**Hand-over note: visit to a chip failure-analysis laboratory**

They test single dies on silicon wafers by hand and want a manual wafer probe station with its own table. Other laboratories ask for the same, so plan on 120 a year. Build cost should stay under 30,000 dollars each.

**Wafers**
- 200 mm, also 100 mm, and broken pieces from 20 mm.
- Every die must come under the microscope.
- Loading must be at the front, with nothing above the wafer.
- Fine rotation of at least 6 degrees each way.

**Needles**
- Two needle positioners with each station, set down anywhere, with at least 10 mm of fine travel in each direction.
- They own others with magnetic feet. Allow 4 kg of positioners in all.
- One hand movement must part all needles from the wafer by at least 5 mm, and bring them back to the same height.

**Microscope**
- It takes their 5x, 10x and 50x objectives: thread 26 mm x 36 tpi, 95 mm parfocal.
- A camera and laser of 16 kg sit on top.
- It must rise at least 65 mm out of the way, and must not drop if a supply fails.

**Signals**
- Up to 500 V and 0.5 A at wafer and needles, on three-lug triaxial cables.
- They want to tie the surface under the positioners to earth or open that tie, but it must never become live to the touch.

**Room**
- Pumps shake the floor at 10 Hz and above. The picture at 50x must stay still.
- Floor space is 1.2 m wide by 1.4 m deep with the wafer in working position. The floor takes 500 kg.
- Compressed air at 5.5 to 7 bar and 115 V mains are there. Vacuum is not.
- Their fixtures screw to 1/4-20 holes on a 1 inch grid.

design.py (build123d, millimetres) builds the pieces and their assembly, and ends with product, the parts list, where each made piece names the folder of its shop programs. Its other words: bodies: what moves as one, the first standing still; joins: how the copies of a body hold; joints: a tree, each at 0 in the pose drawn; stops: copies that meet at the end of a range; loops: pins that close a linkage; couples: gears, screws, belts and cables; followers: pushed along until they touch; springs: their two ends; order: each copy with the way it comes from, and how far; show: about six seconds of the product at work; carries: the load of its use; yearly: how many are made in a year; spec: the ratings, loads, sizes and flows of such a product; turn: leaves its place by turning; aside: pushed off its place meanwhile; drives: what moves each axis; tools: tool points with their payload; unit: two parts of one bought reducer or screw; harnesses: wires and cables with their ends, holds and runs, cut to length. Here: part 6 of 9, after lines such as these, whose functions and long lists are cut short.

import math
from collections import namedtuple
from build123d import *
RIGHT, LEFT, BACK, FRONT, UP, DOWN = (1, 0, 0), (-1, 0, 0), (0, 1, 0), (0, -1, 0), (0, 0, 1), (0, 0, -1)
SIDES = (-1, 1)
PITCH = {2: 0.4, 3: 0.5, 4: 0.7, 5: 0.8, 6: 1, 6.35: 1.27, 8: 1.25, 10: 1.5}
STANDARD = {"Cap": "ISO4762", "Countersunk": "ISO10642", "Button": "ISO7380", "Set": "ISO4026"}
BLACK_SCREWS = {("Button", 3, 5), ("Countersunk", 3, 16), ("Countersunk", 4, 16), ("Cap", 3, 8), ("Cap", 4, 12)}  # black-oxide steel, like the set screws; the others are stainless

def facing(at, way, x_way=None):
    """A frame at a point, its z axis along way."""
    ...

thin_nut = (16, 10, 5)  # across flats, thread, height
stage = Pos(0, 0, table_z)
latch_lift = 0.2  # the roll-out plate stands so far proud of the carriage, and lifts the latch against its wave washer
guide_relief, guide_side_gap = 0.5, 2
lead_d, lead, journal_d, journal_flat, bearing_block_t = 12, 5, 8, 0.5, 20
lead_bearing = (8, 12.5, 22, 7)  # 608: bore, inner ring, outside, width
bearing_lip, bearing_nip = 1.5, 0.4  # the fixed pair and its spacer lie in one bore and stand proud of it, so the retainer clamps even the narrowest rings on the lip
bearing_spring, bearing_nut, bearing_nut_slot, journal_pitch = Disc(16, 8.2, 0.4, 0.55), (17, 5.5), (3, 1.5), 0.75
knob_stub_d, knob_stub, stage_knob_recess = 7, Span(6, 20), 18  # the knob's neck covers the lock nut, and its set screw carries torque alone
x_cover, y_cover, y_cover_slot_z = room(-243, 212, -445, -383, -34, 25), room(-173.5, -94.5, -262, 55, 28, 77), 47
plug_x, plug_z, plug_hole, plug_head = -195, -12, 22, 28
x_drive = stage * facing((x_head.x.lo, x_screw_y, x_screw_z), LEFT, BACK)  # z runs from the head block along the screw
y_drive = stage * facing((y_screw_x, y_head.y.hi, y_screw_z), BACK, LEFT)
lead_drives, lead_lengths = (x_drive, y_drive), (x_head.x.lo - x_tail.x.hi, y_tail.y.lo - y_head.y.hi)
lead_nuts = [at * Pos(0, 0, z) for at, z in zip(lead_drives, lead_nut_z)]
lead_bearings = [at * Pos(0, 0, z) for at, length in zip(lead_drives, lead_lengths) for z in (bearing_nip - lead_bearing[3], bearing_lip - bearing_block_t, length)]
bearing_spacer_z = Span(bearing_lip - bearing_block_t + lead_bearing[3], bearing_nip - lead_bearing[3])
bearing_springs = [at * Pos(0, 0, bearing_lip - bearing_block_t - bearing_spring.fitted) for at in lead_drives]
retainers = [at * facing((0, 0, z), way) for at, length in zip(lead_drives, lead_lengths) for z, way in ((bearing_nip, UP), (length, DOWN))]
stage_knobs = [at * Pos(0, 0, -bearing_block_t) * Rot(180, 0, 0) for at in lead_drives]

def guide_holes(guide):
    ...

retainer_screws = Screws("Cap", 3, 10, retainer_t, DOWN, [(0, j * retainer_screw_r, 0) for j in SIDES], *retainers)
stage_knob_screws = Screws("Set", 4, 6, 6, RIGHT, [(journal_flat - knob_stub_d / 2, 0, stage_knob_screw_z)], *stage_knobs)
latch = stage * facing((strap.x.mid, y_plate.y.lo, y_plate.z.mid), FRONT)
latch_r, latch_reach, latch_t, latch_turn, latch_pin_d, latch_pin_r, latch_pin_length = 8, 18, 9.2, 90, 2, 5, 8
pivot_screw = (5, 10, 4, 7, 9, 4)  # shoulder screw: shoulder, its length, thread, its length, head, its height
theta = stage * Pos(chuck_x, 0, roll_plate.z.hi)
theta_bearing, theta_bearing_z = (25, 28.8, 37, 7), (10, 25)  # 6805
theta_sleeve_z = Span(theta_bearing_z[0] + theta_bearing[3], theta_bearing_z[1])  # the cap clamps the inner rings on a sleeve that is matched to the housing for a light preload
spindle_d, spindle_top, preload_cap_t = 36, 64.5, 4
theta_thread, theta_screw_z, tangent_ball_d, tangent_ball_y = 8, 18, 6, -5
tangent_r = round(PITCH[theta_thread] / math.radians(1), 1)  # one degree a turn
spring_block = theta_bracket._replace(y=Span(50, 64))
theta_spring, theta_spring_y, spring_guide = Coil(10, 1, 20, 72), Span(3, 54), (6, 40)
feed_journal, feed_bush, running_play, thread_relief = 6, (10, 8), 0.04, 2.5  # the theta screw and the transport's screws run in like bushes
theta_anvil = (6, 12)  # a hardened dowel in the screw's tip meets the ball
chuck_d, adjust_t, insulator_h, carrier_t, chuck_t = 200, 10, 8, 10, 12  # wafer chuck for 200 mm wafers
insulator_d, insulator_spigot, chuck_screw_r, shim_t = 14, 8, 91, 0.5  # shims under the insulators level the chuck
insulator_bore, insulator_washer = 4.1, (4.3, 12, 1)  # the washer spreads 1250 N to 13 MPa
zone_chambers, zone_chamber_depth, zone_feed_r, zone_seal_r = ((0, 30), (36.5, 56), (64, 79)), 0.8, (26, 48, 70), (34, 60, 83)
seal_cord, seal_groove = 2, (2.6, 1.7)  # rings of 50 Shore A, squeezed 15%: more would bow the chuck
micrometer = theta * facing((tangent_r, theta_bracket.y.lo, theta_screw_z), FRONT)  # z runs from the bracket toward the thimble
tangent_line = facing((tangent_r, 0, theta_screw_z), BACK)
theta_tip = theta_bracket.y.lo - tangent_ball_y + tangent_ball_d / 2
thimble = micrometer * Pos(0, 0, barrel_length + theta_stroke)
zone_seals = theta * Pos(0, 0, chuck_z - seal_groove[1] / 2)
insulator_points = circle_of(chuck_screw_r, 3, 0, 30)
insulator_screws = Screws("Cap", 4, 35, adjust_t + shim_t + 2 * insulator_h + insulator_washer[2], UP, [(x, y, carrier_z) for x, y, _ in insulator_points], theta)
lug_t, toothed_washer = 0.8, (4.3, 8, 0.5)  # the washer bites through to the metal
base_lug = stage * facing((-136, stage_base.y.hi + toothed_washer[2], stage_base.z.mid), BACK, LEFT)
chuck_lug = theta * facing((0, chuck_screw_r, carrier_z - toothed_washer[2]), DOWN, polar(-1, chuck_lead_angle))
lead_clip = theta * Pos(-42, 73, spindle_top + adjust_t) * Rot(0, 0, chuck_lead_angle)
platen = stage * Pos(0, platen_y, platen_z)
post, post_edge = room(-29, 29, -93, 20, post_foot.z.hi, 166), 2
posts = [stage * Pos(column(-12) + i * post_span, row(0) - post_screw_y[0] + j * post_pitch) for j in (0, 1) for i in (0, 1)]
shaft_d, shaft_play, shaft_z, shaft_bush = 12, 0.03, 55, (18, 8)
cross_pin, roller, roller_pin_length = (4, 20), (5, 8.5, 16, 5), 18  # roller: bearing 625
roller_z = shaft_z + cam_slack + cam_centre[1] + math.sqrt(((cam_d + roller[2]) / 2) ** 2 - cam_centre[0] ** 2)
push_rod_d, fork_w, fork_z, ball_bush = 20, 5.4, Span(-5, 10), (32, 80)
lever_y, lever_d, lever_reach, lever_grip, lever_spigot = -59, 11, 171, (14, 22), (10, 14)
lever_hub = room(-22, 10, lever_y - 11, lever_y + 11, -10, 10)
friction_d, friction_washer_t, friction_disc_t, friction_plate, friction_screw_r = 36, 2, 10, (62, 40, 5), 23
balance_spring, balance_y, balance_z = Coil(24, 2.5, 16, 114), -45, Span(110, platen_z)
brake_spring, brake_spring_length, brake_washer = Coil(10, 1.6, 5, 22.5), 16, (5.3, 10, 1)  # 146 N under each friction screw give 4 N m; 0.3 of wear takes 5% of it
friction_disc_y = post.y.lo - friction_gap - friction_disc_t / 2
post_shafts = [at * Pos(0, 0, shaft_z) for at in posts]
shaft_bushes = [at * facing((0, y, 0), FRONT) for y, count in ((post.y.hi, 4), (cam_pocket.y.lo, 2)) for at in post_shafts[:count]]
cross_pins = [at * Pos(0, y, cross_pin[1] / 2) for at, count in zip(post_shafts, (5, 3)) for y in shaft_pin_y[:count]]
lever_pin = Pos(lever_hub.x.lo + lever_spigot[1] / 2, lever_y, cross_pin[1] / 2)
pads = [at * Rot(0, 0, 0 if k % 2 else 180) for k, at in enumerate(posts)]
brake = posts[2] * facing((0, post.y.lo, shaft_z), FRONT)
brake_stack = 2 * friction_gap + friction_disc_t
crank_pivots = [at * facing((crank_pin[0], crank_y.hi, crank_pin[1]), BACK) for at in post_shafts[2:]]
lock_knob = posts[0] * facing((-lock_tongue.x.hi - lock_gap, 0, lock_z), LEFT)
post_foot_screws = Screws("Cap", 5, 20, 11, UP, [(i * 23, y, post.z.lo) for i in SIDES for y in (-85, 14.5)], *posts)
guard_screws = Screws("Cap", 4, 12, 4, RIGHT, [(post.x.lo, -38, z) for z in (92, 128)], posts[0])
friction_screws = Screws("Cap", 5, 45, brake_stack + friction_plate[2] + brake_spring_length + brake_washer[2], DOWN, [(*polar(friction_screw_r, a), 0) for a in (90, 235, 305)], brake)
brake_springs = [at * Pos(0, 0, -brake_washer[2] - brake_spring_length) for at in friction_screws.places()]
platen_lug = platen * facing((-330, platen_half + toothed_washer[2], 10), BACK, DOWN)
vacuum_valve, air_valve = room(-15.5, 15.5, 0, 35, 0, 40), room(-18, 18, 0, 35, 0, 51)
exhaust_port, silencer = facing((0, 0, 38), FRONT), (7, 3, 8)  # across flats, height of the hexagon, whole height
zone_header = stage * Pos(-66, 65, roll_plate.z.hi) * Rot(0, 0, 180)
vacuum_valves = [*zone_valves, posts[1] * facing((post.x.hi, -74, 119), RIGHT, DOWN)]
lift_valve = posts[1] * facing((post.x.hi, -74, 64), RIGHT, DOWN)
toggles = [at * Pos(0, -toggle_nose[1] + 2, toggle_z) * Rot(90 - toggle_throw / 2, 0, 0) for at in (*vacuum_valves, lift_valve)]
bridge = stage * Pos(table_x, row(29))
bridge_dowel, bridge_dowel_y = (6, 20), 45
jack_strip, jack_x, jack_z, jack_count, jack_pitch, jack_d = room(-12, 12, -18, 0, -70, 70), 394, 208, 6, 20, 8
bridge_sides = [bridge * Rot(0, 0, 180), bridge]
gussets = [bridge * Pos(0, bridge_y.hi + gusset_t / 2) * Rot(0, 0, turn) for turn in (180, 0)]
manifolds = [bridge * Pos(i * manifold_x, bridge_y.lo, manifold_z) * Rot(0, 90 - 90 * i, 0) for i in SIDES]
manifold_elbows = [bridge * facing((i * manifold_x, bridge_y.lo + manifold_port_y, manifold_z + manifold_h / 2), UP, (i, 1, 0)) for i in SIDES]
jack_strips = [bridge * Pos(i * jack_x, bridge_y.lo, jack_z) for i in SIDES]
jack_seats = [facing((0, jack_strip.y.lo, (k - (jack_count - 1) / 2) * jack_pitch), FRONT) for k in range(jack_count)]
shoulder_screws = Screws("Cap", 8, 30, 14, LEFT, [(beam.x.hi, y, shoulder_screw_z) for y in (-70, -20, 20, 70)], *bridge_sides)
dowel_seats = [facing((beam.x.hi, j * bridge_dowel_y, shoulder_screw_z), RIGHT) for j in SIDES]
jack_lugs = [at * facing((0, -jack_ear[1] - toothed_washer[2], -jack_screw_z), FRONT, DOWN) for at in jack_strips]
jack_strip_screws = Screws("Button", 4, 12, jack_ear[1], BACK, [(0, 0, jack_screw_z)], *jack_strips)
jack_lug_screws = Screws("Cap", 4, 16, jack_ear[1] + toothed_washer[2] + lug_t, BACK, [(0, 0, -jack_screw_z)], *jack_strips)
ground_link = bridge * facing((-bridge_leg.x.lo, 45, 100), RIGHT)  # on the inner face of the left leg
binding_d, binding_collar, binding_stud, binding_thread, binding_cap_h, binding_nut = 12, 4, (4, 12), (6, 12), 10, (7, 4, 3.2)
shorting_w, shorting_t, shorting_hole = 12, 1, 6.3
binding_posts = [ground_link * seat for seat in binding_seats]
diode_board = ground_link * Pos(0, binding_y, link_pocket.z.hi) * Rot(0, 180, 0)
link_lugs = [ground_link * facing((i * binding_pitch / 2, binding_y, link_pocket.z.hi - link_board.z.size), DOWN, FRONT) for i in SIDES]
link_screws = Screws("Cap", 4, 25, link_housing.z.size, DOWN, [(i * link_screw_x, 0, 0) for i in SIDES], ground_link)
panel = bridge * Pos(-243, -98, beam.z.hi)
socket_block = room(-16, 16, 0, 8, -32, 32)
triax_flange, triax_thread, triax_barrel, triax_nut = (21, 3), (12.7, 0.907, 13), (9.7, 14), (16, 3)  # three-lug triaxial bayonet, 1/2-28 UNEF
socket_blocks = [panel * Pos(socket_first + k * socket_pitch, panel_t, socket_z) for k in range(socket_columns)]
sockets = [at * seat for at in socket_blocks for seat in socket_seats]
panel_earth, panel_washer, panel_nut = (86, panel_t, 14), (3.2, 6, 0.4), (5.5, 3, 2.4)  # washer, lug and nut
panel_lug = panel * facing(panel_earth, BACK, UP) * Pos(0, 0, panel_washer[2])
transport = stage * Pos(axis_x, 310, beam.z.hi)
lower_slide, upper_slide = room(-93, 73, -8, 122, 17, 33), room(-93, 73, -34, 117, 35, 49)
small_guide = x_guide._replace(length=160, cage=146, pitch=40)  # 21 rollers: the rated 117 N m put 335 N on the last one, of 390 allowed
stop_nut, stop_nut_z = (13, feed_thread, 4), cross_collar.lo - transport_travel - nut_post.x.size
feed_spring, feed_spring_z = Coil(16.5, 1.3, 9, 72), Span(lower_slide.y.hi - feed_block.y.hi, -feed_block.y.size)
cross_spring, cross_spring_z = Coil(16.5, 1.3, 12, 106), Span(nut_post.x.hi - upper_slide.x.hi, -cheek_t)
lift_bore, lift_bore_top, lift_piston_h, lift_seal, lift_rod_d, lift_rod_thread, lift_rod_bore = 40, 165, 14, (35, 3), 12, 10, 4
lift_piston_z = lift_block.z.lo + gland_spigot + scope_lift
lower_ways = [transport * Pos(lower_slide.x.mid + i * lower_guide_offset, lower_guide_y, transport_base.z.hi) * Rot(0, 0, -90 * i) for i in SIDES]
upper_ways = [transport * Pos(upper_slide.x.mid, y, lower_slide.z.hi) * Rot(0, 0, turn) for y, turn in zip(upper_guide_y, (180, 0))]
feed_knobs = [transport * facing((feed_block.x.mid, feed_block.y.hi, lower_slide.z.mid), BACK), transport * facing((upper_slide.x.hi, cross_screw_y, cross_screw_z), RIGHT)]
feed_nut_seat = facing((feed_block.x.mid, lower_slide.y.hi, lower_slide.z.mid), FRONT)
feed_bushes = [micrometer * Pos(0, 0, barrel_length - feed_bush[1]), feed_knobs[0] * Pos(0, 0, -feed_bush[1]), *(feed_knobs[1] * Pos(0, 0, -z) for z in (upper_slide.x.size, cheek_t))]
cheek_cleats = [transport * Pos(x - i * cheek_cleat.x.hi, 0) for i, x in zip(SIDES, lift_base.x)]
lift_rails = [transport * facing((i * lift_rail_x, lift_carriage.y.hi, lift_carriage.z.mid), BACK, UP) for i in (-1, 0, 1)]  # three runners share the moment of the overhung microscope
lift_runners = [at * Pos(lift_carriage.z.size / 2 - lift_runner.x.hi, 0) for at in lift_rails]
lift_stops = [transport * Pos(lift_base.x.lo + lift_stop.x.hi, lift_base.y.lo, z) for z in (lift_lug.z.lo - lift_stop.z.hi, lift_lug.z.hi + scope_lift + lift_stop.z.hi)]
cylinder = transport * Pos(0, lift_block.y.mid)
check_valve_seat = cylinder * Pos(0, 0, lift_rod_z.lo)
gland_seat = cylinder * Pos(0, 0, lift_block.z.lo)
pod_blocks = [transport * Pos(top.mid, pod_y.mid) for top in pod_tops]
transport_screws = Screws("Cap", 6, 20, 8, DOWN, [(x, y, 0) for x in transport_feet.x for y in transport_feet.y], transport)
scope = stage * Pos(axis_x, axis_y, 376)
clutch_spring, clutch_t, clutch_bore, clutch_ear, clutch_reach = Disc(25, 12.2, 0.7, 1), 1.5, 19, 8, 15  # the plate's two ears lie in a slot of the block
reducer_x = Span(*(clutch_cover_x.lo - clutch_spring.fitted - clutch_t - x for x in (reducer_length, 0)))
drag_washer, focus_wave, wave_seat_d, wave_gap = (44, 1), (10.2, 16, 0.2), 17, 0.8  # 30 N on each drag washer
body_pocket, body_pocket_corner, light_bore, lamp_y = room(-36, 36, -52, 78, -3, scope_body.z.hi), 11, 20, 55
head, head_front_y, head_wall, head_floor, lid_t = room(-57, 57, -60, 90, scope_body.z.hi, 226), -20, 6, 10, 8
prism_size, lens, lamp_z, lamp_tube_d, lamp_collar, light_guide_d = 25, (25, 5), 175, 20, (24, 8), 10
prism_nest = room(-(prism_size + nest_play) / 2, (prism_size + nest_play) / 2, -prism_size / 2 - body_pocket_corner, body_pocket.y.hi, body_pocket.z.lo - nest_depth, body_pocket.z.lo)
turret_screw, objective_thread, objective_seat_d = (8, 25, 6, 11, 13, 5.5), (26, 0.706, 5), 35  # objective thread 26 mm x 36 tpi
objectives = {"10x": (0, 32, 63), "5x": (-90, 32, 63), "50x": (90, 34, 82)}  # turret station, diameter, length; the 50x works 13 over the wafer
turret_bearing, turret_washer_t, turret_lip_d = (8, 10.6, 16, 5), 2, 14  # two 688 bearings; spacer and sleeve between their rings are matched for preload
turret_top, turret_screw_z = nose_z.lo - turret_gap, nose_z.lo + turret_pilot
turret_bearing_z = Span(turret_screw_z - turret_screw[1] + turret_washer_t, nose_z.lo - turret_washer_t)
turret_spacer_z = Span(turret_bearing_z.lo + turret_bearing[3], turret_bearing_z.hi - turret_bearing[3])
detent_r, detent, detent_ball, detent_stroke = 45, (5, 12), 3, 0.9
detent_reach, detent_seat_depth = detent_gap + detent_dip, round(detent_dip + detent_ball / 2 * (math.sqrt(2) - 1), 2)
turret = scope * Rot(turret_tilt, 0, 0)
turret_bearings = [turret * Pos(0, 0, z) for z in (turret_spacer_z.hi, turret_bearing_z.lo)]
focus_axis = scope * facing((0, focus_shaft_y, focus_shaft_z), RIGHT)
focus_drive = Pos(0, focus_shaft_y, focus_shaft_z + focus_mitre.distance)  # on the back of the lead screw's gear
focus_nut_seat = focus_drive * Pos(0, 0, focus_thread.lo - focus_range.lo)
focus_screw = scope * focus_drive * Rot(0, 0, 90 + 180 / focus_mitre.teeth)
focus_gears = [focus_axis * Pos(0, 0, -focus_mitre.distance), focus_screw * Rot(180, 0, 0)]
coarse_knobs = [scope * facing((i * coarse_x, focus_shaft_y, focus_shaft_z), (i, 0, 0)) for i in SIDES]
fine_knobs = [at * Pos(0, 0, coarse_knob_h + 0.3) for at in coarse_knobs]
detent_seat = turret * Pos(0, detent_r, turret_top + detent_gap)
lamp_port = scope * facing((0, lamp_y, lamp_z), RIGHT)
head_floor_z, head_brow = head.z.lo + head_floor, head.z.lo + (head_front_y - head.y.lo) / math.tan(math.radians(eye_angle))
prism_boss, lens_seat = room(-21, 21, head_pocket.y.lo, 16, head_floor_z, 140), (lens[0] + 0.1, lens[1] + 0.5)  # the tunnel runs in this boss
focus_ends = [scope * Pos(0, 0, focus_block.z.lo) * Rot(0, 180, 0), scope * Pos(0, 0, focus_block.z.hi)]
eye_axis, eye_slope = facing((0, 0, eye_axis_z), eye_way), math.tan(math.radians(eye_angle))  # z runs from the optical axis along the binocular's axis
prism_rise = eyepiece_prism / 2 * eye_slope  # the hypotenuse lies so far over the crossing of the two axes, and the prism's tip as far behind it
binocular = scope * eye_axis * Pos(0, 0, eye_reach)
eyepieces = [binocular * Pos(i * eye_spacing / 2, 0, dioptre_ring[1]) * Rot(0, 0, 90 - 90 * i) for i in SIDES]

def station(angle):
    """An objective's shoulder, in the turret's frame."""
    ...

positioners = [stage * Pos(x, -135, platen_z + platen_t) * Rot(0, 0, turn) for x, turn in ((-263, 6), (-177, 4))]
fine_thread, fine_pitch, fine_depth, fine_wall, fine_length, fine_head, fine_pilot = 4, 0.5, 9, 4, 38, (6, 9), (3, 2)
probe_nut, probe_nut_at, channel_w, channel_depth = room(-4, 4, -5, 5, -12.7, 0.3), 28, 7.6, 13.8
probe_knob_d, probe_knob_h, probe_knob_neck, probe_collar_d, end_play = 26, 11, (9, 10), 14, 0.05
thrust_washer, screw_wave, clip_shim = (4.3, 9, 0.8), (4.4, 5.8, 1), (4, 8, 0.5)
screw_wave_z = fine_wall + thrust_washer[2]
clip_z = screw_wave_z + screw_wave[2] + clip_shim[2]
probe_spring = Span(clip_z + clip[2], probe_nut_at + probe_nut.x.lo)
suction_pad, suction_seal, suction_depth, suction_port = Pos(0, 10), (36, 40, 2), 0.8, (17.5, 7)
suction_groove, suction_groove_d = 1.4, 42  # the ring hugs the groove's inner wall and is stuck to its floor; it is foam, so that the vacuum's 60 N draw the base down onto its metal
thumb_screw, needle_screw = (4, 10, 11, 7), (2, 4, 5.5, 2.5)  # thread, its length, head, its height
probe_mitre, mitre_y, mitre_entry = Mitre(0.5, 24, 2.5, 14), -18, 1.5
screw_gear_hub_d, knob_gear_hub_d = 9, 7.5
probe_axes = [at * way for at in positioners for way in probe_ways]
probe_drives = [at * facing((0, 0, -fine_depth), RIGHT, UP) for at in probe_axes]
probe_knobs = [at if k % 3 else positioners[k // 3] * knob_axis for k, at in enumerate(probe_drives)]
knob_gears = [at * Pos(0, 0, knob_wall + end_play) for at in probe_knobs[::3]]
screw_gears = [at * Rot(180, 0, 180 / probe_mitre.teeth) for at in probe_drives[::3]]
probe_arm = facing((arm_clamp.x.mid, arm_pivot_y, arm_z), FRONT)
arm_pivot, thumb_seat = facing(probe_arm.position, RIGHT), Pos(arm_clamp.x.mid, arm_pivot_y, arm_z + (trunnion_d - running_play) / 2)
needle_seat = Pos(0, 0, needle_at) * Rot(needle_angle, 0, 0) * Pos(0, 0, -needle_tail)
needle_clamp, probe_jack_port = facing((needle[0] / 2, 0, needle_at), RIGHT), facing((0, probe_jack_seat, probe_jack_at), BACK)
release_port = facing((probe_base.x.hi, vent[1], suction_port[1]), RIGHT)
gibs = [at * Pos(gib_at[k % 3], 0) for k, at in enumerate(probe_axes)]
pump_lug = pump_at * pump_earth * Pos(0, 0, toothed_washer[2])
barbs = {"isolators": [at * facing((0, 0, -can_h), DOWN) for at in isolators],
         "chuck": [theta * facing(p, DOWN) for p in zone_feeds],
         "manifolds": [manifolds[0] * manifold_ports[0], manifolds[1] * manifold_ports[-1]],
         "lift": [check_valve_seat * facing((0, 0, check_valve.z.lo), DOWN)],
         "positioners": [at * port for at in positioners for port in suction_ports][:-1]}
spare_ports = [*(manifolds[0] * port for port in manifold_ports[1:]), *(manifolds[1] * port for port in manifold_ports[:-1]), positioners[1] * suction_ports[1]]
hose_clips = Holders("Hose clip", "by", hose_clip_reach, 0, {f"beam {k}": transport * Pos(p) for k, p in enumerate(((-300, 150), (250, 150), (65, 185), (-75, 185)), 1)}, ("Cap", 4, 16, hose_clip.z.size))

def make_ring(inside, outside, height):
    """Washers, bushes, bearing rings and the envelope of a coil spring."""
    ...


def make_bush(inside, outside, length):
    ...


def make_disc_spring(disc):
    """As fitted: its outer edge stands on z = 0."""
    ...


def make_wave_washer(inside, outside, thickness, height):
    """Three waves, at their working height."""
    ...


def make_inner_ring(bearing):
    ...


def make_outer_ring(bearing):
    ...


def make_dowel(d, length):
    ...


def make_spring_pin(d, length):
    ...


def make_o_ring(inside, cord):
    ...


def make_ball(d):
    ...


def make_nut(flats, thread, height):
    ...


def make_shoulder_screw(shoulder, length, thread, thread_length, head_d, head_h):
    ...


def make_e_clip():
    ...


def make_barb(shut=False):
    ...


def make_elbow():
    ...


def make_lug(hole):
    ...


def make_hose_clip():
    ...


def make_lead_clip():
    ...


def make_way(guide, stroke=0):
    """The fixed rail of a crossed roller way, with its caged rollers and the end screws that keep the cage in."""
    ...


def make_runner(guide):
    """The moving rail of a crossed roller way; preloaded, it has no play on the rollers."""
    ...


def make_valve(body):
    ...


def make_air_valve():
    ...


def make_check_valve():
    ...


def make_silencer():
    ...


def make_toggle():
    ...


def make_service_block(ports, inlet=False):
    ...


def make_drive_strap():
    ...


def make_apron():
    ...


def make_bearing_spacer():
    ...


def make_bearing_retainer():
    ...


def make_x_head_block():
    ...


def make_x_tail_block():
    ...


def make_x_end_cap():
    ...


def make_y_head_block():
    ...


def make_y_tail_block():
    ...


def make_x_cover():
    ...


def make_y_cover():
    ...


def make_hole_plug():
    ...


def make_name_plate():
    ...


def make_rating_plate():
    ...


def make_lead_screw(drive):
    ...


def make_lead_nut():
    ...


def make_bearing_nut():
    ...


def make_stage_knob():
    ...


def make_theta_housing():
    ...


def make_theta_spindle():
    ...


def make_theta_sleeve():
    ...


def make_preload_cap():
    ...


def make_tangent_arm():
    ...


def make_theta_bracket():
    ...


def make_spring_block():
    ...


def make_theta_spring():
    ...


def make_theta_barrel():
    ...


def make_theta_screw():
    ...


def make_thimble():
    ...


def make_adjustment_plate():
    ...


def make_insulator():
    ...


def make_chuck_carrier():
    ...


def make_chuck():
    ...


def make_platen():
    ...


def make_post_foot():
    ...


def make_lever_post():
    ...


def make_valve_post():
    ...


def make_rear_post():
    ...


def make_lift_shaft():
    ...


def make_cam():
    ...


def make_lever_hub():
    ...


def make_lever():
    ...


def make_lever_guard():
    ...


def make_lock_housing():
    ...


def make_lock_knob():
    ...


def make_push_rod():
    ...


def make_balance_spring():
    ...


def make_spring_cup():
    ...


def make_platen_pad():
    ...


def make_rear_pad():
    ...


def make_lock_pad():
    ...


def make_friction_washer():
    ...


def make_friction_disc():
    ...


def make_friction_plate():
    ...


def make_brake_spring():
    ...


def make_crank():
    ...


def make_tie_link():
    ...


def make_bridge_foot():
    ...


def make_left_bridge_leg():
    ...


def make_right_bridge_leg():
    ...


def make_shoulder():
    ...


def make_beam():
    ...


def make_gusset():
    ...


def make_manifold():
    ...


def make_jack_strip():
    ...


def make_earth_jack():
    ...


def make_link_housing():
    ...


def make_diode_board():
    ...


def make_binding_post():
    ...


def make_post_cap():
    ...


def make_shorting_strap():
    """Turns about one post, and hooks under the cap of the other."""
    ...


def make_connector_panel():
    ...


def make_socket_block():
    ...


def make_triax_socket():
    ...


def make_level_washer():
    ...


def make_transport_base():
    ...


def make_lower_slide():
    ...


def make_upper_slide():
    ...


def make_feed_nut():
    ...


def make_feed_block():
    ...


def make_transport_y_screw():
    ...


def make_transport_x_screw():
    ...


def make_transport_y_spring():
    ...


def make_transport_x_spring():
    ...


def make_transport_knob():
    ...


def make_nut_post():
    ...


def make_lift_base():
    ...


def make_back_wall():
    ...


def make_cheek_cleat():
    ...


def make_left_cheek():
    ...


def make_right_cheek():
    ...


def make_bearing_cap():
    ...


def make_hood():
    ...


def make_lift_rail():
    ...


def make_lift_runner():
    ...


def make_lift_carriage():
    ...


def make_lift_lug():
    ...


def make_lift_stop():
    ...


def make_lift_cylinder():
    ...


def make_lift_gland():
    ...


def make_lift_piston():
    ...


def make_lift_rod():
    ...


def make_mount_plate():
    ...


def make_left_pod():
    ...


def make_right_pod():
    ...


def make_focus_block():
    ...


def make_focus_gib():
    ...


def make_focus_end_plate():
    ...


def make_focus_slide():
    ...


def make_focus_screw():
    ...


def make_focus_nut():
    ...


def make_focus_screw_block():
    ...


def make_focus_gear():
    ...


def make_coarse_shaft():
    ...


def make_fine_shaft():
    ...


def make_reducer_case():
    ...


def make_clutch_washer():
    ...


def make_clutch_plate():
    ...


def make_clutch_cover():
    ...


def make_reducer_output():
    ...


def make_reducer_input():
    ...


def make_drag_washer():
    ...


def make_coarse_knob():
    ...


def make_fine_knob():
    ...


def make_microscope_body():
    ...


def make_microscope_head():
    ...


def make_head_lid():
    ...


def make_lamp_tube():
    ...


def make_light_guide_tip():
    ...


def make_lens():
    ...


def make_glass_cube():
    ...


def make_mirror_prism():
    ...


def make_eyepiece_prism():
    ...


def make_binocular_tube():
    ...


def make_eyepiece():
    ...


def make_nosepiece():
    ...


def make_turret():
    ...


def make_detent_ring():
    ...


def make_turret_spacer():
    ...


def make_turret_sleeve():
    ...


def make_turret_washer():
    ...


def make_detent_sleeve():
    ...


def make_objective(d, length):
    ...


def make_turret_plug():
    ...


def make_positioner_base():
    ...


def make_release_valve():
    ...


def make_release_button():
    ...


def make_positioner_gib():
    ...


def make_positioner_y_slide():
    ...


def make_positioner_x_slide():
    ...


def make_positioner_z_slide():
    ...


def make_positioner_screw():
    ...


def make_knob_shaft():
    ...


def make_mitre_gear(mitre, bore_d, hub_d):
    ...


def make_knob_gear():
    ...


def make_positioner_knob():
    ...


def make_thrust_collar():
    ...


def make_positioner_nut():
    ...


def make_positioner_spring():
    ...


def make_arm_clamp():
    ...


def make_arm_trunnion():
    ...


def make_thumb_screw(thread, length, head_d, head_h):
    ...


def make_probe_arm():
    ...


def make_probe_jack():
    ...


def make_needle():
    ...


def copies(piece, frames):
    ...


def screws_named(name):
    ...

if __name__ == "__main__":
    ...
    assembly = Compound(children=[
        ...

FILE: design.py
        *copies(make_shoulder_screw(*pivot_screw), [latch, *crank_pivots]),  # Pivot screw
        latch * Pos(0, 0, latch_lift + latch_t) * make_ring(5.3, 10, 0.5),  # Wave washer-1
        stage * make_drive_strap(),  # Drive strap-1
        stage * make_apron(),  # Apron-1
        stage * make_x_head_block(),  # X head block-1
        stage * make_x_tail_block(),  # X tail block-1
        stage * make_x_end_cap(),  # X end cap-1
        stage * make_y_head_block(),  # Y head block-1
        stage * make_y_tail_block(),  # Y tail block-1
        x_drive * make_lead_screw(0),  # X lead screw-1
        y_drive * make_lead_screw(1),  # Y lead screw-1
        lead_nuts[0] * make_lead_nut(),  # X lead nut-1
        lead_nuts[1] * make_lead_nut(),  # Y lead nut-1
        *copies(make_inner_ring(lead_bearing), lead_bearings),  # Screw bearing inner
        *copies(make_outer_ring(lead_bearing), lead_bearings),  # Screw bearing outer
        *copies(make_bearing_spacer(), [at * Pos(0, 0, bearing_spacer_z.lo) for at in lead_drives]),  # Bearing spacer
        *copies(make_bearing_retainer(), retainers),  # Bearing retainer
        *copies(make_disc_spring(bearing_spring), bearing_springs),  # Bearing spring
        *copies(make_bearing_nut(), [at * Pos(0, 0, -bearing_nut[1]) for at in bearing_springs]),  # Bearing nut

        *copies(make_stage_knob(), stage_knobs),  # Stage knob
        stage * make_x_cover(),  # X cover-1
        stage * make_y_cover(),  # Y cover-1
        stage * facing((plug_x, x_cover.y.lo, plug_z), FRONT) * make_hole_plug(),  # Hole plug-1
        stage * make_name_plate(),  # Name plate-1
        stage * make_rating_plate(),  # Rating plate-1

        theta * make_theta_housing(),  # Theta housing-1
        *copies(make_inner_ring(theta_bearing), [theta * Pos(0, 0, z) for z in theta_bearing_z]),  # Theta bearing inner
        *copies(make_outer_ring(theta_bearing), [theta * Pos(0, 0, z) for z in theta_bearing_z]),  # Theta bearing outer
        theta * Pos(0, 0, theta_sleeve_z.lo) * make_theta_sleeve(),  # Theta sleeve-1
        theta * make_theta_spindle(),  # Theta spindle-1
        theta * make_preload_cap(),  # Preload cap-1
        theta * make_tangent_arm(),  # Tangent arm-1
        theta * Pos(tangent_r, tangent_ball_y, theta_screw_z) * make_ball(tangent_ball_d),  # Tangent ball-1
        theta * make_theta_bracket(),  # Theta bracket-1
        theta * make_spring_block(),  # Spring block-1
        theta * facing((tangent_r, theta_spring_y.lo, theta_screw_z), BACK) * make_theta_spring(),  # Theta spring-1
        micrometer * make_theta_barrel(),  # Theta barrel-1
        micrometer * make_theta_screw(),  # Theta screw-1
        thimble * make_thimble(),  # Thimble-1
        theta * make_adjustment_plate(),  # Adjustment plate-1
        *copies(make_insulator(), [theta * facing((x, y, z), way) for z, way in ((spindle_top + adjust_t + shim_t, UP), (spindle_top, DOWN)) for x, y, _ in insulator_points]),  # Insulator
        *copies(make_ring(*insulator_washer), [at * Pos(0, 0, -insulator_washer[2]) for at in insulator_screws.places()]),  # Insulator washer
        theta * make_chuck_carrier(),  # Chuck carrier-1
        zone_seals * make_o_ring(2 * zone_seal_r[0] - seal_cord, seal_cord),  # Inner zone seal-1
        zone_seals * make_o_ring(2 * zone_seal_r[1] - seal_cord, seal_cord),  # Middle zone seal-1
        zone_seals * make_o_ring(2 * zone_seal_r[2] - seal_cord, seal_cord),  # Outer zone seal-1
        theta * make_chuck(),  # Chuck-1
        *copies(make_valve(vacuum_valve), vacuum_valves),  # Vacuum valve
        *copies(make_toggle(), toggles[:4]),  # Vacuum toggle
        lift_valve * make_air_valve(),  # Air valve-1
        lift_valve * exhaust_port * make_silencer(),  # Silencer-1
        toggles[4] * make_toggle(),  # Air toggle-1
        *copies(make_barb(), [at for group in barbs.values() for at in group]),  # Hose barb
        *copies(make_barb(shut=True), spare_ports),  # Shut coupling
        zone_header * make_service_block(3, inlet=True),  # Zone header-1
        theta * tangent_line * Pos(0, 0, spring_block.y.hi - spring_guide[1]) * make_dowel(*spring_guide),  # Spring guide-1
        micrometer * Pos(0, 0, theta_tip) * make_dowel(*theta_anvil),  # Theta anvil-1
        *copies(make_ring(insulator_spigot + 0.06, insulator_d, shim_t), [theta * Pos(x, y, spindle_top + adjust_t) for x, y, _ in insulator_points]),  # Chuck shim
        lead_clip * make_lead_clip(),  # Lead clip-1
        *copies(make_lug(toothed_washer[0]), [chuck_lug, platen_lug, *jack_lugs, *link_lugs, base_lug, pump_lug]),  # Cable lug
        *copies(make_ring(*toothed_washer), [at * Pos(0, 0, lug_t if at in link_lugs else -toothed_washer[2]) for at in (chuck_lug, platen_lug, *jack_lugs, *link_lugs, base_lug, pump_lug)]),  # Toothed lock washer

        platen * make_platen(),  # Platen-1
        *copies(make_post_foot(), posts),  # Post foot
        posts[0] * make_lever_post(),  # Lever post-1
        posts[1] * make_valve_post(),  # Valve post-1
        *copies(make_rear_post(), posts[2:]),  # Rear post
        *copies(make_bush(shaft_d + 0.02, *shaft_bush), shaft_bushes),  # Shaft bush
        *copies(make_balance_spring(), [at * Pos(0, balance_y, balance_z.lo) for at in posts]),  # Balance spring
        *copies(make_spring_cup(), [at * Pos(0, balance_y, balance_z.lo) for at in posts]),  # Spring cup
        *copies(make_ring(push_rod_d + 0.02, *ball_bush), [at * Pos(0, 0, post.z.hi - ball_bush[1]) for at in posts]),  # Ball bush
        *copies(make_lift_shaft(), post_shafts[:2]),  # Lift shaft
        *copies(make_cam(), post_shafts),  # Cam
        *copies(make_spring_pin(*cross_pin), [*cross_pins, post_shafts[0] * lever_pin]),  # Cross pin
        post_shafts[0] * make_lever_hub(),  # Lever hub-1
        post_shafts[0] * facing((lever_hub.x.lo, lever_y, 0), LEFT) * make_lever(),  # Lever-1
        posts[0] * make_lever_guard(),  # Lever guard-1
        posts[0] * make_lock_housing(),  # Lock housing-1
        lock_knob * make_lock_knob(),  # Lock knob-1
        *copies(make_push_rod(), posts),  # Push rod
        *copies(make_ring(roller[0], *roller[2:]), [at * facing((0, -roller[3] / 2, roller_z), BACK) for at in posts]),  # Cam roller
        *copies(make_dowel(roller[0], roller_pin_length), [at * facing((0, -roller_pin_length / 2, roller_z), BACK) for at in posts]),  # Roller pin
        pads[0] * make_lock_pad(),  # Lock pad-1
        pads[1] * make_platen_pad(),  # Platen pad-1
        *copies(make_rear_pad(), pads[2:]),  # Rear pad
        *copies(make_friction_washer(), [brake, brake * Pos(0, 0, brake_stack - friction_washer_t)]),  # Friction washer
        post_shafts[2] * Pos(0, friction_disc_y) * make_friction_disc(),  # Friction disc-1
        brake * make_friction_plate(),  # Friction plate-1
        *copies(make_brake_spring(), brake_springs),  # Brake spring
        *copies(make_ring(*brake_washer), [at * Pos(0, 0, brake_spring_length) for at in brake_springs]),  # Brake washer
        *copies(make_crank(), post_shafts[2:]),  # Crank
        crank_pivots[0] * make_tie_link(),  # Tie link-1

        *copies(make_bridge_foot(), bridge_sides),  # Bridge foot
        bridge_sides[0] * make_left_bridge_leg(),  # Left bridge leg-1
        bridge_sides[1] * make_right_bridge_leg(),  # Right bridge leg-1
        *copies(make_shoulder(), bridge_sides),  # Shoulder
        bridge * make_beam(),  # Beam-1
        *copies(make_dowel(*bridge_dowel), [side * at * Pos(0, 0, -bridge_dowel[1] / 2) for side in bridge_sides for at in dowel_seats]),  # Bridge dowel
        *copies(make_gusset(), gussets),  # Gusset
        *copies(make_manifold(), manifolds),  # Manifold
        *copies(make_elbow(), manifold_elbows),  # Hose elbow
        *copies(make_jack_strip(), jack_strips),  # Jack strip
        *copies(make_earth_jack(), [at * seat for at in jack_strips for seat in jack_seats]),  # Earth jack
        ground_link * make_link_housing(),  # Link housing-1
        diode_board * make_diode_board(),  # Diode board-1
        *copies(make_binding_post(), binding_posts),  # Binding post
        *copies(make_nut(*binding_nut), [at * Pos(0, 0, lug_t + toothed_washer[2]) for at in link_lugs]),  # Post nut
        pump_lug * Pos(0, 0, lug_t) * make_nut(*binding_nut),  # Post nut-3
        binding_posts[0] * Pos(0, 0, binding_collar) * make_shorting_strap(),  # Shorting strap-1
        *copies(make_post_cap(), [at * Pos(0, 0, binding_collar + shorting_t) for at in binding_posts]),  # Post cap
        panel * make_connector_panel(),  # Connector panel-1
        panel_lug * Pos(0, 0, -panel_washer[2]) * make_ring(*panel_washer),  # Panel lock washer-1
        panel_lug * make_lug(panel_washer[0]),  # Panel lug-1
        panel_lug * Pos(0, 0, lug_t) * make_nut(*panel_nut),  # Panel nut-1
        *copies(make_socket_block(), socket_blocks),  # Socket block
        *copies(make_triax_socket(), sockets),  # Triax socket
        *copies(make_nut(triax_nut[0], triax_thread[0], triax_nut[1]), [at * Pos(0, 0, -socket_block.y.size - triax_nut[1]) for at in sockets]),  # Triax nut
        transport * make_left_pod(),  # Left pod-1
        transport * make_right_pod(),  # Right pod-1
        pod_blocks[1] * make_service_block(2),  # Lift restrictor-1
        pod_blocks[0] * make_service_block(3),  # Vacuum header-1
        *copies(make_hose_clip(), hose_clips.frames),  # Hose clip

        *copies(make_level_washer(), [at * Pos(0, 0, -transport_screws.grip) for at in transport_screws.places()]),  # Level washer
        transport * make_transport_base(),  # Transport base-1
        *copies(make_way(small_guide), lower_ways + upper_ways),  # Transport way
        *copies(make_runner(small_guide), lower_ways + upper_ways),  # Transport runner
        transport * make_lower_slide(),  # Lower slide-1
        transport * make_upper_slide(),  # Upper slide-1
        transport * feed_nut_seat * make_feed_nut(),  # Feed nut-1
        *copies(make_bush(feed_journal, *feed_bush), feed_bushes),  # Feed bush
        transport * make_feed_block(),  # Feed block-1
        feed_knobs[0] * make_transport_y_screw(),  # Transport Y screw-1
        feed_knobs[1] * make_transport_x_screw(),  # Transport X screw-1
        *copies(make_nut(*stop_nut), [feed_knobs[1] * Pos(0, 0, stop_nut_z - k * stop_nut[2]) for k in (1, 2)]),  # Stop nut
        *copies(make_transport_knob(), feed_knobs),  # Transport knob
        feed_knobs[0] * Pos(0, 0, feed_spring_z.lo) * make_transport_y_spring(),  # Transport Y spring-1
        feed_knobs[1] * Pos(0, 0, cross_spring_z.lo) * make_transport_x_spring(),  # Transport X spring-1
        transport * make_nut_post(),  # Nut post-1
        transport * make_lift_base(),  # Lift base-1
        transport * make_back_wall(),  # Back wall-1
        *copies(make_cheek_cleat(), cheek_cleats),  # Cheek cleat
        transport * make_left_cheek(),  # Left cheek-1
        transport * make_right_cheek(),  # Right cheek-1
        transport * make_bearing_cap(),  # Bearing cap-1
        transport * make_hood(),  # Hood-1
        *copies(make_lift_rail(), lift_rails),  # Lift rail
        *copies(make_lift_runner(), lift_runners),  # Lift runner
        transport * make_lift_carriage(),  # Lift carriage-1
        transport * make_lift_lug(),  # Lift lug-1
        *copies(make_lift_stop(), lift_stops),  # Lift stop
        transport * make_lift_cylinder(),  # Lift cylinder-1
        gland_seat * make_lift_gland(),  # Lift gland-1
        cylinder * Pos(0, 0, lift_piston_z) * make_lift_piston(),  # Lift piston-1
        cylinder * Pos(0, 0, lift_piston_z + lift_piston_h / 2) * make_o_ring(*lift_seal),  # Piston seal-1
        cylinder * make_lift_rod(),  # Lift rod-1
        cylinder * Pos(0, 0, upper_slide.z.lo - thin_nut[2]) * make_nut(*thin_nut),  # Lift rod nut-1
        check_valve_seat * make_check_valve(),  # Lift check valve-1
        transport * make_mount_plate(),  # Mount plate-1

        scope * make_focus_block(),  # Focus block-1
        *copies(make_focus_end_plate(), focus_ends),  # Focus end plate
        scope * make_focus_gib(),  # Focus gib-1
        scope * make_focus_slide(),  # Focus slide-1
        focus_screw * make_focus_screw(),  # Focus lead screw-1
        scope * focus_nut_seat * make_focus_nut(),  # Focus lead nut-1
        scope * focus_drive * make_focus_screw_block(),  # Focus screw block-1
        *copies(make_focus_gear(), focus_gears),  # Focus gear
        focus_axis * make_coarse_shaft(),  # Coarse shaft-1
        focus_axis * make_fine_shaft(),  # Fine shaft-1
        *copies(make_drag_washer(), [at * Pos(0, 0, -drag_washer[1]) for at in coarse_knobs]),  # Drag washer
        *copies(make_wave_washer(*focus_wave, wave_gap), coarse_knobs),  # Focus wave washer
        *copies(make_coarse_knob(), coarse_knobs),  # Coarse knob
        focus_axis * make_reducer_case(),  # Reducer case-1
        focus_axis * make_reducer_output(),  # Reducer output-1
        focus_axis * make_reducer_input(),  # Reducer input-1
        focus_axis * Pos(0, 0, reducer_x.lo - clutch_t) * make_clutch_washer(),  # Clutch washer-1
        focus_axis * Pos(0, 0, reducer_x.hi) * make_clutch_plate(),  # Clutch plate-1
        focus_axis * Pos(0, 0, reducer_x.hi + clutch_t) * make_disc_spring(clutch_spring),  # Clutch spring-1
        focus_axis * make_clutch_cover(),  # Clutch cover-1
        *copies(make_fine_knob(), fine_knobs),  # Fine knob
        scope * make_microscope_body(),  # Microscope body-1
        scope * make_microscope_head(),  # Microscope head-1
        scope * make_head_lid(),  # Head lid-1
        lamp_port * make_lamp_tube(),  # Lamp tube-1
        lamp_port * make_light_guide_tip(),  # Light guide tip-1
        scope * Pos(0, 0, head.z.lo + lens_seat[1] - lens[1]) * make_lens(),  # Tube lens-1
        scope * Pos(0, lamp_y, head_floor_z - lens_seat[1]) * make_lens(),  # Condenser lens-1
        scope * Pos(0, 0, prism_nest.z.lo + prism_size / 2) * make_glass_cube(),  # Beam splitter-1
        *copies(make_mirror_prism(), [scope * Pos(0, lamp_y, prism_nest.z.lo + prism_size / 2), scope * Pos(0, lamp_y, lamp_z) * Rot(0, 0, -90)]),  # Mirror prism
        scope * eye_axis * Pos(0, 0, -prism_rise) * make_eyepiece_prism(),  # Eyepiece prism-1
        binocular * make_binocular_tube(),  # Binocular tube-1
        *copies(make_eyepiece(), eyepieces),  # Eyepiece
        turret * make_nosepiece(),  # Nosepiece-1
        turret * make_turret(),  # Turret-1
        turret * make_detent_ring(),  # Detent ring-1
        *copies(make_inner_ring(turret_bearing), turret_bearings),  # Turret bearing inner
        *copies(make_outer_ring(turret_bearing), turret_bearings),  # Turret bearing outer
        turret * Pos(0, 0, turret_spacer_z.lo) * make_turret_spacer(),  # Turret spacer-1
        turret * Pos(0, 0, turret_spacer_z.lo) * make_turret_sleeve(),  # Turret sleeve-1
        *copies(make_turret_washer(), [turret * Pos(0, 0, z) for z in (turret_bearing_z.hi, turret_bearing_z.lo - turret_washer_t)]),  # Turret washer
        turret * facing((0, 0, turret_screw_z), DOWN) * make_shoulder_screw(*turret_screw),  # Turret screw-1
        detent_seat * make_detent_sleeve(),  # Detent sleeve-1
        detent_seat * Pos(0, 0, detent_ball / 2 - detent_reach) * make_ball(detent_ball),  # Detent ball-1
        turret * station(objectives["5x"][0]) * make_objective(*objectives["5x"][1:]),  # Objective 5x-1
        turret * station(objectives["10x"][0]) * make_objective(*objectives["10x"][1:]),  # Objective 10x-1
        turret * station(objectives["50x"][0]) * make_objective(*objectives["50x"][1:]),  # Objective 50x-1
        turret * station(180) * make_turret_plug(),  # Turret plug-1

        *copies(make_positioner_base(), positioners),  # Positioner base
        *copies(make_ring(*suction_seal), [at * suction_pad * Pos(0, 0, suction_groove - suction_seal[2]) for at in positioners]),  # Suction seal
        *copies(make_release_valve(), [at * release_port for at in positioners]),  # Release valve
        *copies(make_release_button(), [at * release_port for at in positioners]),  # Release button
        *copies(make_positioner_gib(), gibs),  # Positioner gib
        *copies(make_positioner_y_slide(), positioners),  # Positioner Y slide
        *copies(make_positioner_x_slide(), positioners),  # Positioner X slide
        *copies(make_positioner_z_slide(), positioners),  # Positioner Z slide
        *copies(make_positioner_screw(), probe_drives),  # Positioner screw
        *copies(make_mitre_gear(probe_mitre, fine_head[0], screw_gear_hub_d), screw_gears),  # Screw gear
        *copies(make_knob_gear(), knob_gears),  # Knob gear
        *copies(make_knob_shaft(), probe_knobs[::3]),  # Knob shaft
        *copies(make_positioner_knob(), probe_knobs),  # Positioner knob
        *copies(make_thrust_collar(), [at * Pos(0, 0, -probe_knob_neck[1]) for at in probe_knobs]),  # Thrust collar
        *copies(make_positioner_nut(), [at * Pos(probe_nut_at, 0) for at in probe_axes]),  # Positioner nut
        *copies(make_positioner_spring(), [at * Pos(0, 0, probe_spring.lo) for at in probe_drives]),  # Positioner spring
        *copies(make_e_clip(), [at * Pos(0, 0, clip_z) for at in probe_drives]),  # Screw clip
        *copies(make_ring(*clip_shim), [at * Pos(0, 0, clip_z - clip_shim[2]) for at in probe_drives]),  # Clip shim
        *copies(make_ring(*screw_wave), [at * Pos(0, 0, screw_wave_z) for at in probe_drives]),  # Screw wave washer
        *copies(make_ring(*thrust_washer), [at * Pos(0, 0, z) for at in probe_drives for z in (0, fine_wall)]),  # Thrust washer
        *copies(make_arm_clamp(), positioners),  # Arm clamp
        *copies(make_thumb_screw(*thumb_screw), [at * thumb_seat for at in positioners]),  # Thumb screw
        *copies(make_arm_trunnion(), [at * arm_pivot for at in positioners]),  # Arm trunnion
        *copies(make_probe_arm(), [at * probe_arm for at in positioners]),  # Probe arm
        *copies(make_needle(), [at * probe_arm * needle_seat for at in positioners]),  # Needle
        *copies(make_thumb_screw(*needle_screw), [at * probe_arm * needle_clamp for at in positioners]),  # Needle screw
        *copies(make_probe_jack(), [at * probe_arm * probe_jack_port for at in positioners]),  # Probe jack

        *screws_named("Button screw M3x5"),  # Button screw M3x5
        *screws_named("Button screw M3x6"),  # Button screw M3x6
        *screws_named("Button screw M3x8"),  # Button screw M3x8
        *screws_named("Button screw M4x8"),  # Button screw M4x8
        *screws_named("Button screw M4x12"),  # Button screw M4x12
        *screws_named("Button screw M5x6"),  # Button screw M5x6
        *screws_named("Button screw M6x16"),  # Button screw M6x16

        *screws_named("Cap screw M3x8"),  # Cap screw M3x8
        *screws_named("Cap screw M3x10"),  # Cap screw M3x10
        *screws_named("Cap screw M3x12"),  # Cap screw M3x12
        *screws_named("Cap screw M4x12"),  # Cap screw M4x12
        *screws_named("Cap screw M4x16"),  # Cap screw M4x16
        *screws_named("Cap screw M4x20"),  # Cap screw M4x20
        *screws_named("Cap screw M4x25"),  # Cap screw M4x25
        *screws_named("Cap screw M4x30"),  # Cap screw M4x30
        *screws_named("Cap screw M4x35"),  # Cap screw M4x35
        *screws_named("Cap screw M5x20"),  # Cap screw M5x20
        *screws_named("Cap screw M5x25"),  # Cap screw M5x25
        *screws_named("Cap screw M5x40"),  # Cap screw M5x40
        *screws_named("Cap screw M5x45"),  # Cap screw M5x45
        *screws_named("Cap screw M6x20"),  # Cap screw M6x20
        *screws_named("Cap screw M6x40"),  # Cap screw M6x40
        *screws_named("Cap screw M8x30"),  # Cap screw M8x30
        *screws_named("Countersunk screw M3x10"),  # Countersunk screw M3x10
        *screws_named("Countersunk screw M3x16"),  # Countersunk screw M3x16
        *screws_named("Countersunk screw M4x16"),  # Countersunk screw M4x16
        *screws_named("Countersunk screw M4x20"),  # Countersunk screw M4x20
        *screws_named("Countersunk screw M4x35"),  # Countersunk screw M4x35
        *screws_named("Countersunk screw M5x12"),  # Countersunk screw M5x12
        *screws_named("Countersunk screw M5x20"),  # Countersunk screw M5x20
        *screws_named("Countersunk screw M5x25"),  # Countersunk screw M5x25
        *screws_named("Countersunk screw M5x30"),  # Countersunk screw M5x30
        *screws_named("Low head screw M4x12"),  # Low head screw M4x12
        *screws_named("Low head screw M4x16"),  # Low head screw M4x16
        *screws_named("Set screw M2x2"),  # Set screw M2x2
        *screws_named("Set screw M3x4"),  # Set screw M3x4
        *screws_named("Set screw M3x5"),  # Set screw M3x5
        *screws_named("Set screw M4x4"),  # Set screw M4x4
        *screws_named("Set screw M4x6"),  # Set screw M4x6
        *screws_named("Set screw M4x8"),  # Set screw M4x8
        *screws_named("Set screw M5x5"),  # Set screw M5x5
        *screws_named("Set screw M5x8"),  # Set screw M5x8
        *screws_named("Set screw M6x12"),  # Set screw M6x12
        *screws_named("Table screw 12.7"),  # Table screw 12.7
        *screws_named("Table screw 15.9"),  # Table screw 15.9
    ])


# ---- The product
def point(at, *local):
    return [round(c, 3) for c in (at * Pos(*local) if local else at).position]


def way_of(at, local=UP):
    return [round(c, 6) for c in (at * Pos(local)).position - at.position]


def some(name, *numbers):
    return [f"{name}-{k}" for k in numbers]


def every(name, count):
    return some(name, *range(1, count + 1))


def one(*names):
    return [f"{name}-1" for name in names]


def fixings(*patterns):
    return [name for screws in patterns for name in screws.names()]


def barbs_of(group):
    before = sum(len(barbs[g]) for g in list(barbs)[:list(barbs).index(group)])
    return some("Hose barb", *range(before + 1, before + 1 + len(barbs[group])))


def thread(male, d, pitch, z0, z1, at=Location()):
    return {"male": male, "d": d, "pitch": pitch, "from": point(at, 0, 0, z0), "to": point(at, 0, 0, z1)}


def made(material, finish, *names, **more):
    return {name: {"folder": name.lower().replace(" ", "_"), "material": material, "finish": finish, **more} for name in names}


def bought(title, material, finish, grams, *threads):
    return {"bought": title, "material": material, "finish": finish, "grams": grams, **({"threads": list(threads)} if threads else {})}


def screw_entry(s):
    if s.kind == "Table":
        return bought(f"socket cap screw 1/4-20 UNC x {s.length}, 18-8", "stainless steel", "stainless steel", 6, thread(True, s.d, PITCH[s.d], 0, -s.length))
    if s.kind == "Low head":
        return bought(f"low head socket cap screw DIN 7984 M{s.d}x{s.length}, 8.8", "steel", "blackened steel", 1.7, thread(True, s.d, PITCH[s.d], 0, -s.length))
    return {"bought": f"{STANDARD[s.kind]} M{s.d}x{s.length}", "finish": "blackened steel" if s.kind == "Set" or (s.kind, s.d, s.length) in BLACK_SCREWS else "stainless steel"}


def guide_entries(name, g):
    title, grams = f"crossed roller linear guide {g.width} x {g.height} x {g.length}, rollers {g.roller}", round(g.width * g.height * g.length * 0.0033)
    holes = [thread(False, g.screw, PITCH[g.screw], g.height, guide_relief, Pos(x, g.screw_y)) for x in guide_holes(g)]
    return {f"{name} way": bought(title, "bearing steel", "ground steel", grams), f"{name} runner": bought(title, "bearing steel", "ground steel", grams, *holes)}


def lead_entries(name, length):
    title = f"ground lead screw {lead_d} x {lead} with anti-backlash nut and pinned stop collars, thread {length} long"
    nut_thread = thread(True, journal_d, journal_pitch, bearing_lip + journal_pitch - bearing_block_t, -bearing_block_t - knob_stub.lo)
    return {f"{name} lead screw": bought(title, "stainless steel", "ground steel", round(0.85 * length), nut_thread), f"{name} lead nut": bought(title, "bronze", "bronze", 160)}


def gear_entry(mitre, bore_d, *more):
    return bought(f"mitre gear, module {mitre.module}, {mitre.teeth} teeth, bore {bore_d}", *more)


def shoulder_entry(size, grams):
    return bought(f"shoulder screw {size[0]} x {size[1]}, M{size[2]}, 12.9, with locking patch", "steel", "steel", grams, thread(True, size[2], PITCH[size[2]], 0, -size[3]))


def spring_entry(title, grams):
    return {**bought(title, "spring steel", "oiled spring steel", grams), "flexible": True}


def disc_entry(disc, newtons, grams):
    return spring_entry(f"disc spring DIN 2093 C, {disc.d} x {disc.bore} x {disc.t}, {newtons} N", grams)


def dowel_entry(d, length):
    return bought(f"hardened dowel pin {d} m6 x {length}, steel, ISO 8734", "hardened steel, 60 HRC", "ground steel", round(0.00616 * d * d * length, 2))


def put(names, way=None, travel=30):
    names = [names] if isinstance(names, str) else list(names)
    return {"put": names, "from": list(way), "travel": travel} if way else {"put": names}


def fasten(screws, *frames, via=None):
    """Screws go in along their axis; via is the move that first brings them before their holes."""
    way, travel = way_of(screws.frames[frames[0] if frames else 0] * screws.seats[0]), screws.length + 2
    return {"put": screws.names(*frames), "path": [[(travel + 4) * c for c in way], list(via)]} if via else put(screws.names(*frames), way, travel)


def tucked(screws, reach, *more):
    """Foot screws under an overhang, brought in from the front and from the back."""
    sides = [(frame * seat).position.Y > frame.position.Y for frame in screws.frames for seat in screws.seats]
    return [{"put": [name for name, behind in zip(screws.names(), sides) if behind == (j > 0)], "path": [[0, 0, 25], [0, j * reach, 0], *more]} for j in SIDES]


def group(name, steps, way, travel):
    return [{"group": name, "steps": steps}, put(f"@{name}", way, travel)]


def bushed(piece, k, way):
    return group(piece.lower(), [put(f"{piece}-1"), put(f"Feed bush-{k}", way)], way, 30)


def joint(name, kind, on, at, axis, span=None, **more):
    return {"name": name, "type": kind, "on": on, "moves": name, "at": point(at), "axis": list(axis), **({"range": list(span)} if span else {}), **more}


def stops(name, span, first, second):
    return [{"joint": name, "at": end, "between": [first, second]} for end in span]


def bearing(name, k):
    return [f"{name} bearing inner-{k}", f"{name} bearing outer-{k}"]


def guide_steps(name, numbers, screws):
    return [*(put([f"{name} way-{k}", f"{name} runner-{k}"], UP) for k in numbers), fasten(screws)]


def preload_steps(screws, set_screws):
    """The first runner is screwed down against its shoulder; the second only when the set screws have preloaded the rollers."""
    return [fasten(screws, 0), set_screws, fasten(screws, 1)]


def lead_steps(k, name):
    along, back = way_of(lead_drives[k]), way_of(lead_drives[k], DOWN)
    fixed_end = [put(f"{name} head block-1"), put(bearing("Screw", 3 * k + 2), along), put(f"Bearing spacer-{k + 1}", along), put(bearing("Screw", 3 * k + 1), along),
                 put(f"Bearing retainer-{2 * k + 1}", along), fasten(retainer_screws, 2 * k)]
    free_end = [put(f"{name} tail block-1"), put(bearing("Screw", 3 * k + 3), back), put(f"Bearing retainer-{2 * k + 2}", back), fasten(retainer_screws, 2 * k + 1)]
    return [put(one(f"{name} lead screw", f"{name} lead nut")), *group(f"{name} fixed end", fixed_end, back, 50), *(put(f"{piece}-{k + 1}", back) for piece in ("Bearing spring", "Bearing nut", "Stage knob")),
            fasten(stage_knob_screws, k), *group(f"{name} free end", free_end, along, 30)]


POSTS = [*one("Lever post", "Valve post"), *every("Rear post", 2)]


def jack_steps(k):
    """One side of the platen lift: a shaft with its cams in two posts."""
    front = [put(POSTS[k]), put(f"Shaft bush-{k + 5}", BACK, 110), put(f"Shaft bush-{k + 1}", BACK), put(f"Cam-{k + 1}", DOWN, 90), *([] if k else [put("Lever hub-1", DOWN, 80)])]
    rear = [put(f"Rear post-{k + 1}"), put(f"Shaft bush-{k + 3}", BACK), put(f"Cam-{k + 3}", DOWN, 90)]
    brake_steps = [] if k else [*(put(name, BACK, 150) for name in ("Friction plate-1", "Friction washer-2", "Friction disc-1")), put("Cross pin-5", DOWN, 35), put("Friction washer-1", BACK, 150)]
    lever_steps = [] if k else [put(every("Brake spring", 3), FRONT), put(every("Brake washer", 3), FRONT), fasten(friction_screws), put("Lever guard-1", LEFT), fasten(guard_screws), put("Lever-1", LEFT, 60), put("Cross pin-9", DOWN, 80)]
    pins, crank_pin_step = some("Cross pin", *((6, 7) if k else (1, 2, 4))), {"put": some("Cross pin", 8 if k else 3), "path": [[0, 0, -23], [0, 60, 0]]}
    return group(f"jacks {k + 1}", [put(f"Lift shaft-{k + 1}"), *brake_steps, *group(f"front jack {k + 1}", front, FRONT, 120), *group(f"rear jack {k + 1}", rear, BACK, 150), put(f"Crank-{k + 1}", BACK), put(pins, DOWN, 80), crank_pin_step,
                                    *lever_steps, put(some("Post foot", k + 1, k + 3), DOWN), fasten(post_foot_screws, k, k + 2)], UP, 60)


def bridge_leg_steps(k):
    side, way = (("Left", LEFT), ("Right", RIGHT))[k]
    weldment = [put(f"Bridge foot-{k + 1}"), put(f"{side} bridge leg-1", UP), put(f"Shoulder-{k + 1}", UP)]
    return [put(some("Bridge dowel", 2 * k + 1, 2 * k + 2), way), *group(f"{side.lower()} bridge leg", weldment, way, 30), fasten(shoulder_screws, k)]


def earthing_steps():
    strips = [every("Jack strip", 2), every("Earth jack", 2 * jack_count), some("Toothed lock washer", 3, 4), some("Cable lug", 3, 4)]
    inside = [one("Diode board"), some("Cable lug", 5, 6), some("Toothed lock washer", 5, 6), every("Post nut", 2)]
    link = [put("Link housing-1"), put(every("Binding post", 2), RIGHT), *(put(names, LEFT) for names in inside), put("Shorting strap-1", RIGHT), put(every("Post cap", 2), RIGHT)]
    return [*(put(names, FRONT) for names in strips), fasten(jack_strip_screws), fasten(jack_lug_screws), *group("ground link", link, RIGHT, 30),
            *({"put": [name], "path": [[30, 0, 0], [0, 150 * j, 0]]} for j, name in zip(SIDES, link_screws.names()))]


def rod_steps(k):
    return group(f"push rod {k}", [put(f"Push rod-{k}"), put(f"Cam roller-{k}", DOWN), put(f"Roller pin-{k}", BACK)], UP, 110)
